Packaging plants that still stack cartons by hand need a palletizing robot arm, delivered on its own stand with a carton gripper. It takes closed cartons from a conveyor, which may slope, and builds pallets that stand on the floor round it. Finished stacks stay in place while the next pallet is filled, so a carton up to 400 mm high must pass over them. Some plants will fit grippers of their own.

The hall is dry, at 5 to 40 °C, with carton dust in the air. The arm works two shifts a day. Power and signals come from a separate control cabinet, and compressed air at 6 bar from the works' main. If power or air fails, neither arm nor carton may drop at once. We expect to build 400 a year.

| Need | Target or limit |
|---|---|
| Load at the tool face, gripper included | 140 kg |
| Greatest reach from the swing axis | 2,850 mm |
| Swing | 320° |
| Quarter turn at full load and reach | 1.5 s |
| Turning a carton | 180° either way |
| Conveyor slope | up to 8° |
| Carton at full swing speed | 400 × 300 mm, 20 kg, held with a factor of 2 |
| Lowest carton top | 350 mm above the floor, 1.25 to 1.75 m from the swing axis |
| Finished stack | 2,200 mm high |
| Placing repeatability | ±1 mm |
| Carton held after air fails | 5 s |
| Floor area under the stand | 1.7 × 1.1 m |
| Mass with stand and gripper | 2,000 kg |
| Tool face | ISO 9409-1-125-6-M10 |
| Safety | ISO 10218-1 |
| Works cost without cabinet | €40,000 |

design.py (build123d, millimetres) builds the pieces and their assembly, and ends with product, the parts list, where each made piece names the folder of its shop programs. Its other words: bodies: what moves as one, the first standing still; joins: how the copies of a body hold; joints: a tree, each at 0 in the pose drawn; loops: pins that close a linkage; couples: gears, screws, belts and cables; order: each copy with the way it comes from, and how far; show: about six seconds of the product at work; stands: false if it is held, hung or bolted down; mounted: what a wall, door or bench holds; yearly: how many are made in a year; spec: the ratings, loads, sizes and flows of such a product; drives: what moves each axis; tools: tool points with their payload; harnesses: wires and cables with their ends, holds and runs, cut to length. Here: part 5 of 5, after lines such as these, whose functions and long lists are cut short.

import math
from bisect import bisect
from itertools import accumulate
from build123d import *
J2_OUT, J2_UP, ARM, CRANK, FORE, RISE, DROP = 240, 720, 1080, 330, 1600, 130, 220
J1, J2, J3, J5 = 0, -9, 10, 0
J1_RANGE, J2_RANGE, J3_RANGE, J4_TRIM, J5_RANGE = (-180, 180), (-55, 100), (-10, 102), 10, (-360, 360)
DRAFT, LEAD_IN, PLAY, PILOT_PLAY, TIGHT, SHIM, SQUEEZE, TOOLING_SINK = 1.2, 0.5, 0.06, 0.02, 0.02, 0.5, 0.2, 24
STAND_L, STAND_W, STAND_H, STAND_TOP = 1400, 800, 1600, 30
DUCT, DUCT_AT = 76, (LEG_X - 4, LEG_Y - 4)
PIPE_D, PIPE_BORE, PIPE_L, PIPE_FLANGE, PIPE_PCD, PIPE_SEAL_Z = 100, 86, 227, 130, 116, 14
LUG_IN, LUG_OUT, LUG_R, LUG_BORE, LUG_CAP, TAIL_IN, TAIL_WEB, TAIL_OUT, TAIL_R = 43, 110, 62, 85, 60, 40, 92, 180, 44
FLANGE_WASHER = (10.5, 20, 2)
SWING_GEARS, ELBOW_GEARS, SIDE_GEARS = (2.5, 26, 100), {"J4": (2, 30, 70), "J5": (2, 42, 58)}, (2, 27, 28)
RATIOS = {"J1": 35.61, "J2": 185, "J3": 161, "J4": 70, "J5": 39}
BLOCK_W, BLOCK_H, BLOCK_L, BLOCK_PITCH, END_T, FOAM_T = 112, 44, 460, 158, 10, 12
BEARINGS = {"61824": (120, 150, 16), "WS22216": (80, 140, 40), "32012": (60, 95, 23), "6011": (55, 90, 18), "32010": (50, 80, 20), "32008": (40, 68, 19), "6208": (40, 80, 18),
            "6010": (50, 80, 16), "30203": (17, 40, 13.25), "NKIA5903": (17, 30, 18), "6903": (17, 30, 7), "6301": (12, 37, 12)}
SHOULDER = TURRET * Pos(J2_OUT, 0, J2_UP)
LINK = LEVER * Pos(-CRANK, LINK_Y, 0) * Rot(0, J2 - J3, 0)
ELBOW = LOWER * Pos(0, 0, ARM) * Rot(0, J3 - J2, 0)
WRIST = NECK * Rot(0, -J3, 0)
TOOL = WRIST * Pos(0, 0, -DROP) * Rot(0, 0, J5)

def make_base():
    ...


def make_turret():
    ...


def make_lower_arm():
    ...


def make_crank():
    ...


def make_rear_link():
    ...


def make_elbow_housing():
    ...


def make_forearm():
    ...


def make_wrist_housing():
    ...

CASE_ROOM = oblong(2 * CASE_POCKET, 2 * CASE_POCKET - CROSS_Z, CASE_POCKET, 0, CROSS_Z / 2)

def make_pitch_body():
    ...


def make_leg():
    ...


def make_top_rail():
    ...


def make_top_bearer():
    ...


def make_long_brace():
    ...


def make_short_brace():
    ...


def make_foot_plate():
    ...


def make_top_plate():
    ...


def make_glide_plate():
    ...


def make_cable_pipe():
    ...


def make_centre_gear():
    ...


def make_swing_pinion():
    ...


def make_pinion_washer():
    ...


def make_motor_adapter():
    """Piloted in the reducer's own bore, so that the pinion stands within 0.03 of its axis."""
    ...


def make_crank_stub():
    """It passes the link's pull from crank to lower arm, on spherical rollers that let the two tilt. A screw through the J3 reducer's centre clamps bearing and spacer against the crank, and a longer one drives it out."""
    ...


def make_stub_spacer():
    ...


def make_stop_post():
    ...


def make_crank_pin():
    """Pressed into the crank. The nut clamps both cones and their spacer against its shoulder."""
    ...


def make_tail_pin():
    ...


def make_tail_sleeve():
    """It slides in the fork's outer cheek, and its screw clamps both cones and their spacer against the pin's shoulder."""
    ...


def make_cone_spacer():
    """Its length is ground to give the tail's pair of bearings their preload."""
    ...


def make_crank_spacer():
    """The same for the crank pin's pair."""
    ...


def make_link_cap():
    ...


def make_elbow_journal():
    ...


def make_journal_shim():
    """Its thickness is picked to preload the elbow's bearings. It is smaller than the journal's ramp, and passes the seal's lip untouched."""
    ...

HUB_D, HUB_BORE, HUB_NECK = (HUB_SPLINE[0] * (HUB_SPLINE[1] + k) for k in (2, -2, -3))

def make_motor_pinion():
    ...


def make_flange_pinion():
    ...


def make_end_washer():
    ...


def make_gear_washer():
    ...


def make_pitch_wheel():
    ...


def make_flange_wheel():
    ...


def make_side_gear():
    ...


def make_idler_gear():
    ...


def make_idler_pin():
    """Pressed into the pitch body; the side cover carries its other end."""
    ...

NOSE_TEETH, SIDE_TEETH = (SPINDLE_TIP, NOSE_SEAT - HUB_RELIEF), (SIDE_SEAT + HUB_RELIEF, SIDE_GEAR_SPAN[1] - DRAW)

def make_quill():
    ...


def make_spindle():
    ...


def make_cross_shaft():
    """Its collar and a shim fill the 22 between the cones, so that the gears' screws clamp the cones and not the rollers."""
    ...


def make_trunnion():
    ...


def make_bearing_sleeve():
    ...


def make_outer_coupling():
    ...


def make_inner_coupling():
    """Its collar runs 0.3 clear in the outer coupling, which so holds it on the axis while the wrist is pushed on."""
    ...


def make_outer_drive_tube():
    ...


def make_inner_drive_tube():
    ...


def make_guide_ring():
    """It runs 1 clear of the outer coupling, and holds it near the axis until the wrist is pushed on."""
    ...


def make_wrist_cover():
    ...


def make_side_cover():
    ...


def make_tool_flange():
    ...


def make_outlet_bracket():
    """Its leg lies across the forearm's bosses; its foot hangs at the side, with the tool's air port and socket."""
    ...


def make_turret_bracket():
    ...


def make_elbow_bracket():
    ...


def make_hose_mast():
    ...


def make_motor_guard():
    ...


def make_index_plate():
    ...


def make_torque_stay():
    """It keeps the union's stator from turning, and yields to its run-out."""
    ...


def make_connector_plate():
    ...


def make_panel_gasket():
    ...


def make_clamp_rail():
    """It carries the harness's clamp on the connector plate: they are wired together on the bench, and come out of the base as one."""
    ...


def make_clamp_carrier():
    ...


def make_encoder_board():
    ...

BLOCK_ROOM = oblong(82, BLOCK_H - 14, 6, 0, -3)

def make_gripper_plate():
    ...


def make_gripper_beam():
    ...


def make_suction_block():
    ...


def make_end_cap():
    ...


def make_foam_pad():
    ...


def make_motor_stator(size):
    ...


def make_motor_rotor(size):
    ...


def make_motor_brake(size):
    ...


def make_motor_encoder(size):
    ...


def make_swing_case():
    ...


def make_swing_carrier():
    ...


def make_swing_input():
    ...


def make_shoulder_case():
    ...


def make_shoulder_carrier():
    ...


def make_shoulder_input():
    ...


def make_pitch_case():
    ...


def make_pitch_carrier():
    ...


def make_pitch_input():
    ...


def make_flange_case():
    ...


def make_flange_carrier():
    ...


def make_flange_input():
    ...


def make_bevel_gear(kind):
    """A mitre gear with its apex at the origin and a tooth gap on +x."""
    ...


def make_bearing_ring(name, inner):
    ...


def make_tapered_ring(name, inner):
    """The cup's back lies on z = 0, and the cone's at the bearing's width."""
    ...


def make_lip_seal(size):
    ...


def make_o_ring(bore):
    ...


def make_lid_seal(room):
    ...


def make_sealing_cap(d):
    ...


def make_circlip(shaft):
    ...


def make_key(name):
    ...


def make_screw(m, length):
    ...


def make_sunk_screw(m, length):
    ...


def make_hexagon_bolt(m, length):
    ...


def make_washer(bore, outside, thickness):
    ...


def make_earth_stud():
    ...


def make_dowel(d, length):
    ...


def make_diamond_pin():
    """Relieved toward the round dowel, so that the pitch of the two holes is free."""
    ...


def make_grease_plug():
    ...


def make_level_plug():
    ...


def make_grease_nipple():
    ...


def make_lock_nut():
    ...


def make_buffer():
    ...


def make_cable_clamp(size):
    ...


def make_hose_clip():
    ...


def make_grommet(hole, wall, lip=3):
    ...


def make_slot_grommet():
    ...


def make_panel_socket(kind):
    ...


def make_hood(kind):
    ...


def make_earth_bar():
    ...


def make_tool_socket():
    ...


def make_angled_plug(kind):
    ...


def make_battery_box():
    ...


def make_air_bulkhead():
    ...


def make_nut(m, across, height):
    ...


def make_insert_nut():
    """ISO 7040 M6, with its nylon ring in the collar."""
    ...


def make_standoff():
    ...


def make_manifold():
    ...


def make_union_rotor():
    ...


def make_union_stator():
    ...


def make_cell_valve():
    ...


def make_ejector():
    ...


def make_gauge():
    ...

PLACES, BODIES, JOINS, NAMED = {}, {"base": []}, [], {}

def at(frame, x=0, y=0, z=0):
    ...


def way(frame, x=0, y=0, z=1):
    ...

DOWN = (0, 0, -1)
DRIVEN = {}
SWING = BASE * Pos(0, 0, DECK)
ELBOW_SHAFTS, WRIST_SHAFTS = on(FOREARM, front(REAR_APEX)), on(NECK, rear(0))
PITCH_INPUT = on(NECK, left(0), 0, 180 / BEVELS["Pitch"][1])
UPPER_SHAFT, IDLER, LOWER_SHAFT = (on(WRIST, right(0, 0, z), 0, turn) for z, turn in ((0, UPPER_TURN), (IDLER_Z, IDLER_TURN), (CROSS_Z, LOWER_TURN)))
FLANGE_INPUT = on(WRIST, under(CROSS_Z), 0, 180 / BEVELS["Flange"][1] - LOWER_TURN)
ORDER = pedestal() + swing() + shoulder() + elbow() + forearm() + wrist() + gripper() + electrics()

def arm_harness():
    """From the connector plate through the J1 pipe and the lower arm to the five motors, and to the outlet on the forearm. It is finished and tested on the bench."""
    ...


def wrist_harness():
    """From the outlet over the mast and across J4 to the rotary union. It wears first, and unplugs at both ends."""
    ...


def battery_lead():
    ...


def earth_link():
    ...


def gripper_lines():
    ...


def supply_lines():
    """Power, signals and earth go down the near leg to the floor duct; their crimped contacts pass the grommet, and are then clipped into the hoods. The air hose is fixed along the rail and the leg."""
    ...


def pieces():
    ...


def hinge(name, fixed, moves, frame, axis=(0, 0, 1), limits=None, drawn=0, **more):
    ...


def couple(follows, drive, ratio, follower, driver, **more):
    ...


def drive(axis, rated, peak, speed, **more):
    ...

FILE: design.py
def pose(j1, j2, j3, j5, seconds):
    return {"move": {"J1": j1 - J1, "J2": j2 - J2, "J3": j3 - J3, "J4": J3 - j3, "J5": j5 - J5}, "seconds": seconds}


def copies(name, piece):
    return [place * piece for place in PLACES[name]]


if __name__ == "__main__":
    assembly = Compound(children=[
        *copies("Top plate", make_top_plate()),  # Top plate
        *copies("Leg", make_leg()),  # Leg
        *copies("Top rail", make_top_rail()),  # Top rail
        *copies("Top bearer", make_top_bearer()),  # Top bearer
        *copies("Long brace", make_long_brace()),  # Long brace
        *copies("Short brace", make_short_brace()),  # Short brace
        *copies("Foot plate", make_foot_plate()),  # Foot plate
        *copies("Dowel 12x40", make_dowel(12, 40)),  # Dowel 12x40
        *copies("Diamond pin", make_diamond_pin()),  # Diamond pin
        *copies("Glide plate", make_glide_plate()),  # Glide plate
        *copies("Sunk screw M5x16", make_sunk_screw(5, 16)),  # Sunk screw M5x16
        *copies("Turret", make_turret()),  # Turret
        *copies("Swing reducer case", make_swing_case()),  # Swing reducer case
        *copies("Swing reducer carrier", make_swing_carrier()),  # Swing reducer carrier
        *copies("Swing reducer input", make_swing_input()),  # Swing reducer input
        *copies("Centre key", make_key("Centre")),  # Centre key
        *copies("Centre gear", make_centre_gear()),  # Centre gear
        *copies("Bearing 61824 inner", make_bearing_ring("61824", inner=True)),  # Bearing 61824 inner
        *copies("Bearing 61824 outer", make_bearing_ring("61824", inner=False)),  # Bearing 61824 outer
        *copies("O-ring 382", make_o_ring(382)),  # O-ring 382
        *copies("O-ring 200", make_o_ring(200)),  # O-ring 200
        *copies("Screw M16x65", make_screw(16, 65)),  # Screw M16x65
        *copies("Base", make_base()),  # Base
        *copies("Screw M16x55", make_screw(16, 55)),  # Screw M16x55
        *copies("Cable pipe", make_cable_pipe()),  # Cable pipe
        *copies("O-ring 95", make_o_ring(95)),  # O-ring 95
        *copies("Screw M6x20", make_screw(6, 20)),  # Screw M6x20
        *copies("Trunk clamp", make_cable_clamp("Trunk")),  # Trunk clamp
        *copies("Screw M6x60", make_screw(6, 60)),  # Screw M6x60
        *copies("Screw M6x65", make_screw(6, 65)),  # Screw M6x65
        *copies("Pipe grommet", make_grommet(PIPE_BORE, 20, 4)),  # Pipe grommet
        *copies("Washer M20", make_washer(21, 37, 3)),  # Washer M20
        *copies("Bolt M20x65", make_hexagon_bolt(20, 65)),  # Bolt M20x65
        *copies("Lip seal 100", make_lip_seal(100)),  # Lip seal 100
        *copies("Turret bracket", make_turret_bracket()),  # Turret bracket
        *copies("Screw M6x14", make_screw(6, 14)),  # Screw M6x14
        *copies("Lock nut M6", make_insert_nut()),  # Lock nut M6
        *copies("Grease nipple", make_grease_nipple()),  # Grease nipple
        *copies("Grease plug", make_grease_plug()),  # Grease plug
        *copies("Level plug", make_level_plug()),  # Level plug
        *copies("Buffer", make_buffer()),  # Buffer
        *copies("Stop post", make_stop_post()),  # Stop post
        *copies("Main motor stator", make_motor_stator("Main")),  # Main motor stator
        *copies("Main motor brake", make_motor_brake("Main")),  # Main motor brake
        *copies("Main motor encoder", make_motor_encoder("Main")),  # Main motor encoder
        *copies("Main motor rotor", make_motor_rotor("Main")),  # Main motor rotor
        *copies("O-ring 116", make_o_ring(116)),  # O-ring 116
        *copies("Main key", make_key("Main")),  # Main key
        *copies("Swing pinion", make_swing_pinion()),  # Swing pinion
        *copies("Bearing 6011 inner", make_bearing_ring("6011", inner=True)),  # Bearing 6011 inner
        *copies("Bearing 6011 outer", make_bearing_ring("6011", inner=False)),  # Bearing 6011 outer
        *copies("Circlip 55", make_circlip(55)),  # Circlip 55
        *copies("Pinion washer", make_pinion_washer()),  # Pinion washer
        *copies("Screw M8x90", make_screw(8, 90)),  # Screw M8x90
        *copies("Screw M12x35", make_screw(12, 35)),  # Screw M12x35
        *copies("Shoulder reducer case", make_shoulder_case()),  # Shoulder reducer case
        *copies("Shoulder reducer carrier", make_shoulder_carrier()),  # Shoulder reducer carrier
        *copies("O-ring 130", make_o_ring(130)),  # O-ring 130
        *copies("O-ring 204", make_o_ring(204)),  # O-ring 204
        *copies("O-ring 224", make_o_ring(224)),  # O-ring 224
        *copies("Screw M12x80", make_screw(12, 80)),  # Screw M12x80
        *copies("Crank", make_crank()),  # Crank
        *copies("Screw M16x90", make_screw(16, 90)),  # Screw M16x90
        *copies("Lower arm", make_lower_arm()),  # Lower arm
        *copies("Bearing WS22216 inner", make_bearing_ring("WS22216", inner=True)),  # Bearing WS22216 inner
        *copies("Bearing WS22216 outer", make_bearing_ring("WS22216", inner=False)),  # Bearing WS22216 outer
        *copies("Crank stub", make_crank_stub()),  # Crank stub
        *copies("Stub spacer", make_stub_spacer()),  # Stub spacer
        *copies("Screw M16x50", make_screw(16, 50)),  # Screw M16x50
        *copies("Motor adapter", make_motor_adapter()),  # Motor adapter
        *copies("Screw M6x30", make_screw(6, 30)),  # Screw M6x30
        *copies("Lip seal 55", make_lip_seal(55)),  # Lip seal 55
        *copies("Shoulder reducer input", make_shoulder_input()),  # Shoulder reducer input
        *copies("Screw M8x45", make_screw(8, 45)),  # Screw M8x45
        *copies("Index plate", make_index_plate()),  # Index plate
        *copies("Elbow housing", make_elbow_housing()),  # Elbow housing
        *copies("Lug cap", make_sealing_cap(LUG_BORE)),  # Lug cap
        *copies("Bearing 32012 inner", make_tapered_ring("32012", inner=True)),  # Bearing 32012 inner
        *copies("Bearing 32012 outer", make_tapered_ring("32012", inner=False)),  # Bearing 32012 outer
        *copies("Lip seal 75", make_lip_seal(75)),  # Lip seal 75
        *copies("Journal shim", make_journal_shim()),  # Journal shim
        *copies("Elbow journal", make_elbow_journal()),  # Elbow journal
        *copies("Sunk screw M8x25", make_sunk_screw(8, 25)),  # Sunk screw M8x25
        *copies("Rear link", make_rear_link()),  # Rear link
        *copies("Bearing 32008 inner", make_tapered_ring("32008", inner=True)),  # Bearing 32008 inner
        *copies("Bearing 32008 outer", make_tapered_ring("32008", inner=False)),  # Bearing 32008 outer
        *copies("Lip seal 50", make_lip_seal(50)),  # Lip seal 50
        *copies("Cone spacer", make_cone_spacer()),  # Cone spacer
        *copies("Bearing 32010 inner", make_tapered_ring("32010", inner=True)),  # Bearing 32010 inner
        *copies("Bearing 32010 outer", make_tapered_ring("32010", inner=False)),  # Bearing 32010 outer
        *copies("Lip seal 60", make_lip_seal(60)),  # Lip seal 60
        *copies("Crank spacer", make_crank_spacer()),  # Crank spacer
        *copies("Shim 40", make_washer(40, 50, SHIM)),  # Shim 40
        *copies("Tail pin", make_tail_pin()),  # Tail pin
        *copies("Tail sleeve", make_tail_sleeve()),  # Tail sleeve
        *copies("Sunk screw M12x30", make_sunk_screw(12, 30)),  # Sunk screw M12x30
        *copies("Crank pin", make_crank_pin()),  # Crank pin
        *copies("Lock nut", make_lock_nut()),  # Lock nut
        *copies("Link cap", make_link_cap()),  # Link cap
        *copies("Bearing sleeve", make_bearing_sleeve()),  # Bearing sleeve
        *copies("Quill", make_quill()),  # Quill
        *copies("Spindle", make_spindle()),  # Spindle
        *copies("Bearing NKIA5903 inner", make_bearing_ring("NKIA5903", inner=True)),  # Bearing NKIA5903 inner
        *copies("Bearing NKIA5903 outer", make_bearing_ring("NKIA5903", inner=False)),  # Bearing NKIA5903 outer
        *copies("Lip seal 17", make_lip_seal(17)),  # Lip seal 17
        *copies("Lip seal 40", make_lip_seal(40)),  # Lip seal 40
        *copies("Bearing 6903 inner", make_bearing_ring("6903", inner=True)),  # Bearing 6903 inner
        *copies("Bearing 6903 outer", make_bearing_ring("6903", inner=False)),  # Bearing 6903 outer
        *copies("Circlip 17", make_circlip(17)),  # Circlip 17
        *copies("Bearing 6208 inner", make_bearing_ring("6208", inner=True)),  # Bearing 6208 inner
        *copies("Bearing 6208 outer", make_bearing_ring("6208", inner=False)),  # Bearing 6208 outer
        *copies("Bevel key", make_key("Bevel")),  # Bevel key
        *copies("Pitch wheel", make_pitch_wheel()),  # Pitch wheel
        *copies("Flange wheel", make_flange_wheel()),  # Flange wheel
        *copies("Circlip 40", make_circlip(40)),  # Circlip 40
        *copies("O-ring 145", make_o_ring(145)),  # O-ring 145
        *copies("Elbow bracket", make_elbow_bracket()),  # Elbow bracket
        *copies("Branch clamp", make_cable_clamp("Branch")),  # Branch clamp
        *copies("Screw M6x40", make_screw(6, 40)),  # Screw M6x40
        *copies("Wrist motor stator", make_motor_stator("Wrist")),  # Wrist motor stator
        *copies("Wrist motor brake", make_motor_brake("Wrist")),  # Wrist motor brake
        *copies("Wrist motor encoder", make_motor_encoder("Wrist")),  # Wrist motor encoder
        *copies("Wrist motor rotor", make_motor_rotor("Wrist")),  # Wrist motor rotor
        *copies("Wrist key", make_key("Wrist")),  # Wrist key
        *copies("Motor pinion", make_motor_pinion()),  # Motor pinion
        *copies("Flange pinion", make_flange_pinion()),  # Flange pinion
        *copies("End washer", make_end_washer()),  # End washer
        *copies("Sunk screw M8x20", make_sunk_screw(8, 20)),  # Sunk screw M8x20
        *copies("Screw M8x25", make_screw(8, 25)),  # Screw M8x25
        *copies("Motor guard", make_motor_guard()),  # Motor guard
        *copies("Inner drive tube", make_inner_drive_tube()),  # Inner drive tube
        *copies("Inner coupling", make_inner_coupling()),  # Inner coupling
        *copies("Outer drive tube", make_outer_drive_tube()),  # Outer drive tube
        *copies("Outer coupling", make_outer_coupling()),  # Outer coupling
        *copies("Forearm", make_forearm()),  # Forearm
        *copies("Washer M10", make_washer(*FLANGE_WASHER)),  # Washer M10
        *copies("Screw M10x45", make_screw(10, 45)),  # Screw M10x45
        *copies("Guide ring", make_guide_ring()),  # Guide ring
        *copies("Screw M10x40", make_screw(10, 40)),  # Screw M10x40
        *copies("Hose clip", make_hose_clip()),  # Hose clip
        *copies("Screw M6x10", make_screw(6, 10)),  # Screw M6x10
        *copies("Outlet bracket", make_outlet_bracket()),  # Outlet bracket
        *copies("Tool socket", make_tool_socket()),  # Tool socket
        *copies("Socket nut", make_nut(16, 19, 4)),  # Socket nut
        *copies("Hose mast", make_hose_mast()),  # Hose mast
        *copies("Screw M6x16", make_screw(6, 16)),  # Screw M6x16
        *copies("Wrist housing", make_wrist_housing()),  # Wrist housing
        *copies("Pitch body", make_pitch_body()),  # Pitch body
        *copies("Pitch bevel gear", make_bevel_gear("Pitch")),  # Pitch bevel gear
        *copies("Flange bevel gear", make_bevel_gear("Flange")),  # Flange bevel gear
        *copies("Sealing cap", make_sealing_cap(BEARINGS["6208"][1])),  # Sealing cap

        *copies("Dowel 6x20", make_dowel(6, 20)),  # Dowel 6x20
        *copies("Pitch reducer case", make_pitch_case()),  # Pitch reducer case
        *copies("Pitch reducer carrier", make_pitch_carrier()),  # Pitch reducer carrier
        *copies("Pitch reducer input", make_pitch_input()),  # Pitch reducer input
        *copies("O-ring 126", make_o_ring(126)),  # O-ring 126
        *copies("O-ring 150", make_o_ring(150)),  # O-ring 150
        *copies("Screw M8x60", make_screw(8, 60)),  # Screw M8x60
        *copies("Wrist cover", make_wrist_cover()),  # Wrist cover
        *copies("Screw M6x45", make_screw(6, 45)),  # Screw M6x45
        *copies("Trunnion", make_trunnion()),  # Trunnion
        *copies("Cross shaft", make_cross_shaft()),  # Cross shaft
        *copies("Bearing 30203 inner", make_tapered_ring("30203", inner=True)),  # Bearing 30203 inner
        *copies("Bearing 30203 outer", make_tapered_ring("30203", inner=False)),  # Bearing 30203 outer
        *copies("Shim 17", make_washer(17, 24, SHIM)),  # Shim 17
        *copies("O-ring 52", make_o_ring(52)),  # O-ring 52
        *copies("Sunk screw M4x12", make_sunk_screw(4, 12)),  # Sunk screw M4x12
        *copies("Bearing 6010 inner", make_bearing_ring("6010", inner=True)),  # Bearing 6010 inner
        *copies("Bearing 6010 outer", make_bearing_ring("6010", inner=False)),  # Bearing 6010 outer
        *copies("Side gear", make_side_gear()),  # Side gear
        *copies("Gear washer", make_gear_washer()),  # Gear washer
        *copies("Sunk screw M6x16", make_sunk_screw(6, 16)),  # Sunk screw M6x16
        *copies("Idler gear", make_idler_gear()),  # Idler gear
        *copies("Bearing 6301 inner", make_bearing_ring("6301", inner=True)),  # Bearing 6301 inner
        *copies("Bearing 6301 outer", make_bearing_ring("6301", inner=False)),  # Bearing 6301 outer
        *copies("Idler pin", make_idler_pin()),  # Idler pin
        *copies("Circlip 12", make_circlip(12)),  # Circlip 12
        *copies("Side cover seal", make_lid_seal(CASE_ROOM)),  # Side cover seal
        *copies("Side cover", make_side_cover()),  # Side cover
        *copies("Screw M5x16", make_screw(5, 16)),  # Screw M5x16
        *copies("Flange reducer case", make_flange_case()),  # Flange reducer case
        *copies("Flange reducer carrier", make_flange_carrier()),  # Flange reducer carrier
        *copies("Flange reducer input", make_flange_input()),  # Flange reducer input
        *copies("Screw M6x25", make_screw(6, 25)),  # Screw M6x25
        *copies("Tool flange", make_tool_flange()),  # Tool flange
        *copies("Air manifold", make_manifold()),  # Air manifold
        *copies("Junction box", make_manifold()),  # Junction box
        *copies("Gripper plate", make_gripper_plate()),  # Gripper plate
        *copies("Dowel 10x24", make_dowel(10, 24)),  # Dowel 10x24
        *copies("Screw M10x30", make_screw(10, 30)),  # Screw M10x30
        *copies("Screw M5x25", make_screw(5, 25)),  # Screw M5x25
        *copies("Union rotor", make_union_rotor()),  # Union rotor
        *copies("Union stator", make_union_stator()),  # Union stator
        *copies("Torque stay", make_torque_stay()),  # Torque stay
        *copies("Gripper beam", make_gripper_beam()),  # Gripper beam
        *copies("Suction block", make_suction_block()),  # Suction block
        *copies("End cap seal", make_lid_seal(BLOCK_ROOM)),  # End cap seal
        *copies("End cap", make_end_cap()),  # End cap
        *copies("Bright screw M5x16", make_screw(5, 16)),  # Bright screw M5x16
        *copies("Cell valve", make_cell_valve()),  # Cell valve
        *copies("Foam pad", make_foam_pad()),  # Foam pad
        *copies("Ejector", make_ejector()),  # Ejector
        *copies("Vacuum gauge", make_gauge()),  # Vacuum gauge
        *copies("Connector plate", make_connector_plate()),  # Connector plate
        *copies("Panel gasket", make_panel_gasket()),  # Panel gasket
        *copies("Clamp rail", make_clamp_rail()),  # Clamp rail
        *copies("Panel socket", make_panel_socket("Signal")),  # Panel socket
        *copies("Power socket", make_panel_socket("Power")),  # Power socket
        *copies("Earth bar", make_earth_bar()),  # Earth bar
        *copies("Screw M4x8", make_screw(4, 8)),  # Screw M4x8
        *copies("Standoff", make_standoff()),  # Standoff
        *copies("Encoder board", make_encoder_board()),  # Encoder board
        *copies("Screw M3x6", make_screw(3, 6)),  # Screw M3x6
        *copies("Battery box", make_battery_box()),  # Battery box
        *copies("Air bulkhead", make_air_bulkhead()),  # Air bulkhead
        *copies("Bulkhead nut", make_nut(20, 26, 6)),  # Bulkhead nut
        *copies("Earth stud", make_earth_stud()),  # Earth stud
        *copies("Toothed washer", make_washer(6.4, 11, 2)),  # Toothed washer
        *copies("Nut M6", make_nut(6, 10, 5.2)),  # Nut M6
        *copies("Cheek grommet", make_slot_grommet()),  # Cheek grommet
        *copies("Clamp carrier", make_clamp_carrier()),  # Clamp carrier
        *copies("Screw M6x35", make_screw(6, 35)),  # Screw M6x35
        *copies("Main power plug", make_angled_plug("Main power")),  # Main power plug
        *copies("Power plug", make_angled_plug("Power")),  # Power plug
        *copies("Encoder plug", make_angled_plug("Encoder")),  # Encoder plug
        *copies("Hood", make_hood("Signal")),  # Hood
        *copies("Power hood", make_hood("Power")),  # Power hood
        *copies("Duct grommet", make_grommet(DUCT, STAND_TOP, 6)),  # Duct grommet
    ])

ACROSS = (0, 1, 0)
product = {
    "name": "Five-axis palletizing robot",
    "yearly": 400,
    "pieces": pieces(),
    "bodies": BODIES,
    "joins": JOINS,
    # The controller keeps J3 between 58 degrees less and 49 more than J2, and the flange within 10 degrees of plumb; each axis is given its whole range
    "joints": [
        hinge("J1", "base", "turret", SWING, limits=J1_RANGE, drawn=J1),
        hinge("J2", "turret", "lower arm", SHOULDER, ACROSS, J2_RANGE, J2, after={"J3": 12}),
        hinge("J3", "turret", "crank", SHOULDER, ACROSS, J3_RANGE, J3, after={"J2": 57}),
        hinge("elbow", "lower arm", "forearm", ELBOW, ACROSS),
        hinge("crank pin", "crank", "rear link", LINK, ACROSS),
        hinge("J4", "forearm", "pitch", WRIST, ACROSS, (-J3_RANGE[1] - J4_TRIM, -J3_RANGE[0] + J4_TRIM), -J3),
        hinge("J5", "pitch", "tool", TOOL, DOWN, J5_RANGE, J5, after={"J2": 0, "J3": 0, "J4": 0}),
        hinge("J1 gear", "turret", "J1 gear", SWING),
        *[hinge(f"{axis} rotor", body, f"{axis} rotor", seat) for axis, (_, body, seat, *_) in DRIVEN.items()],
        hinge("J4 shaft", "forearm", "J4 shaft", WRIST_SHAFTS),
        hinge("J4 input", "forearm", "J4 input", PITCH_INPUT),
        hinge("J5 shaft", "forearm", "J5 shaft", WRIST_SHAFTS),
        hinge("upper cross shaft", "forearm", "upper cross shaft", UPPER_SHAFT),
        hinge("upper side gear", "pitch", "upper side gear", UPPER_SHAFT),
        hinge("idler", "pitch", "idler", IDLER),
        hinge("lower cross shaft", "pitch", "lower cross shaft", LOWER_SHAFT),
        hinge("J5 input", "pitch", "J5 input", FLANGE_INPUT),
    ],
    # The tail pin closes the parallelogram.
    "loops": [{"between": ["rear link", "forearm"], "at": at(LINK, 0, 0, ARM), "axis": way(LINK, *ACROSS)},
              {"between": ["upper side gear", "upper cross shaft"], "at": at(UPPER_SHAFT, HUB_D / 2, 0, sum(SIDE_TEETH) / 2), "axis": way(UPPER_SHAFT)}],
    "couples": [
        couple("J1 gear", "J1", RATIOS["J1"], "Swing reducer input-1", "Swing reducer carrier-1", unit=True),
        couple("J1 rotor", "J1 gear", -SWING_GEARS[2] / SWING_GEARS[1], "Swing pinion-1", "Centre gear-1"),
        couple("J2 rotor", "J2", -RATIOS["J2"], "Shoulder reducer input-1", "Shoulder reducer carrier-1", unit=True),
        couple("J3 rotor", "J3", RATIOS["J3"], "Shoulder reducer input-2", "Shoulder reducer carrier-2", unit=True),
        couple("J4 input", "J4", -RATIOS["J4"], "Pitch reducer input-1", "Pitch reducer case-1", unit=True),
        couple("J4 shaft", "J4 input", -1, "Pitch bevel gear-1", "Pitch bevel gear-2"),
        couple("J4 rotor", "J4 shaft", -ELBOW_GEARS["J4"][2] / ELBOW_GEARS["J4"][1], "Motor pinion-1", "Pitch wheel-1"),
        couple("J5 input", "J5", -RATIOS["J5"], "Flange reducer input-1", "Flange reducer carrier-1", unit=True),
        couple("lower cross shaft", "J5 input", -1, "Flange bevel gear-3", "Flange bevel gear-4"),
        couple("idler", "lower cross shaft", -SIDE_GEARS[1] / SIDE_GEARS[2], "Idler gear-1", "Side gear-2"),
        couple("upper side gear", "idler", -SIDE_GEARS[2] / SIDE_GEARS[1], "Side gear-1", "Idler gear-1"),
        couple("J5 shaft", "upper cross shaft", -1, "Flange bevel gear-1", "Flange bevel gear-2"),
        couple("J5 rotor", "J5 shaft", -ELBOW_GEARS["J5"][2] / ELBOW_GEARS["J5"][1], "Flange pinion-1", "Flange wheel-1"),
    ],
    # With 140 kg, gripper included, J2 holds 4000 N m at most and J3 3100: the rear link takes the forearm's moment past J2.
    # Rated: the motor's stall torque x ratio x 0.8, within the reducer's rating; full speed and peak, which the reducer allows in starting and stopping, last for part of a cycle.
    "drives": [drive("J1", 3100, 7800, 140), drive("J2", 4400, 12200, 115), drive("J3", 3850, 12200, 135), drive("J4", 780, 1950, 135), drive("J5", 330, 1000, 420, **{"with": "J4"})],
    "tools": [{"on": "Tool flange-1", "at": at(TOOL), "payload_kg": 140}],
    # All supplies come from the controller's cabinet, whose stop circuit drops the drives' contactors and the brakes:
    #   three-phase 400 V from one servo amplifier to each motor, 18.2 A and 57 A for a second (J1 to J3) or 4.9 A (J4, J5): power cable, power socket, motor cables;
    #     in the trunk a core of 6 mm2 bears 18.5 A without end, with all axes loaded at once; their rated torques take 17.1, 18.0 and 18.1 A;
    #   90 V DC, 0.5 A from a brake output to each brake: power cable, power socket, brake cables;
    #   5 V, 0.75 A (0.2 V lost over 7 m) and a twisted data pair for each encoder: signal cable, signal socket, the encoder board's fuse, encoder cables;
    #   6 V, 0.3 mA from the battery box, through the board's fuse and diode, to keep the encoders' count;
    #   24 V, 0.4 A, three outputs that shut the ejectors, one that blows off, and three inputs for the vacuum switches: signal socket, tool socket, slip ring, junction box;
    #   air at 6 bar from the works' main: bulkhead, the outlet on the forearm, rotary union, manifold, and through each ejector's valve to its silencer.
    # Without 24 V the ejectors go on sucking; without air their non-return valves and the cells' valves shut the chambers, and the switches stop the arm inside its fence.
    # The motors' screens end in their plugs' shells and in the earth bar's clips, the encoders' on the board's plated screw holes, the supply cables' in their hoods.
    "harnesses": [arm_harness(), wrist_harness(), battery_lead(), earth_link(), *gripper_lines(), *supply_lines()],
    "order": ORDER,
    "show": [pose(0, 42, 52, 0, 1.1), pose(0, 12, 18, 0, 0.8), pose(-100, 12, 18, 90, 1.3), pose(-100, 70, 72, 90, 1.1), pose(-100, 8, 14, 90, 1), pose(J1, J2, J3, J5, 1.2)],
    "stands": False,
    "mounted": [f"Foot plate-{n}" for n in range(1, 5)],
    # The robot's 1200 kg, with an estimate of 600 kg for the pedestal and 18 kg for the gripper.
    # Air is drawn from each foam cell through its valve and its block's chamber into the ejector, at 0.6 bar of vacuum.
    "spec": {"grams": 1818000, "mates": [["Tool flange-1", "PCD 125"]],
             "flows": [{"of": "air", "bar": 0.6, "in": at(NAMED["Foam pad-2"], z=FOAM_T / 2), "out": at(NAMED["Ejector-2"], z=50)}]},
}
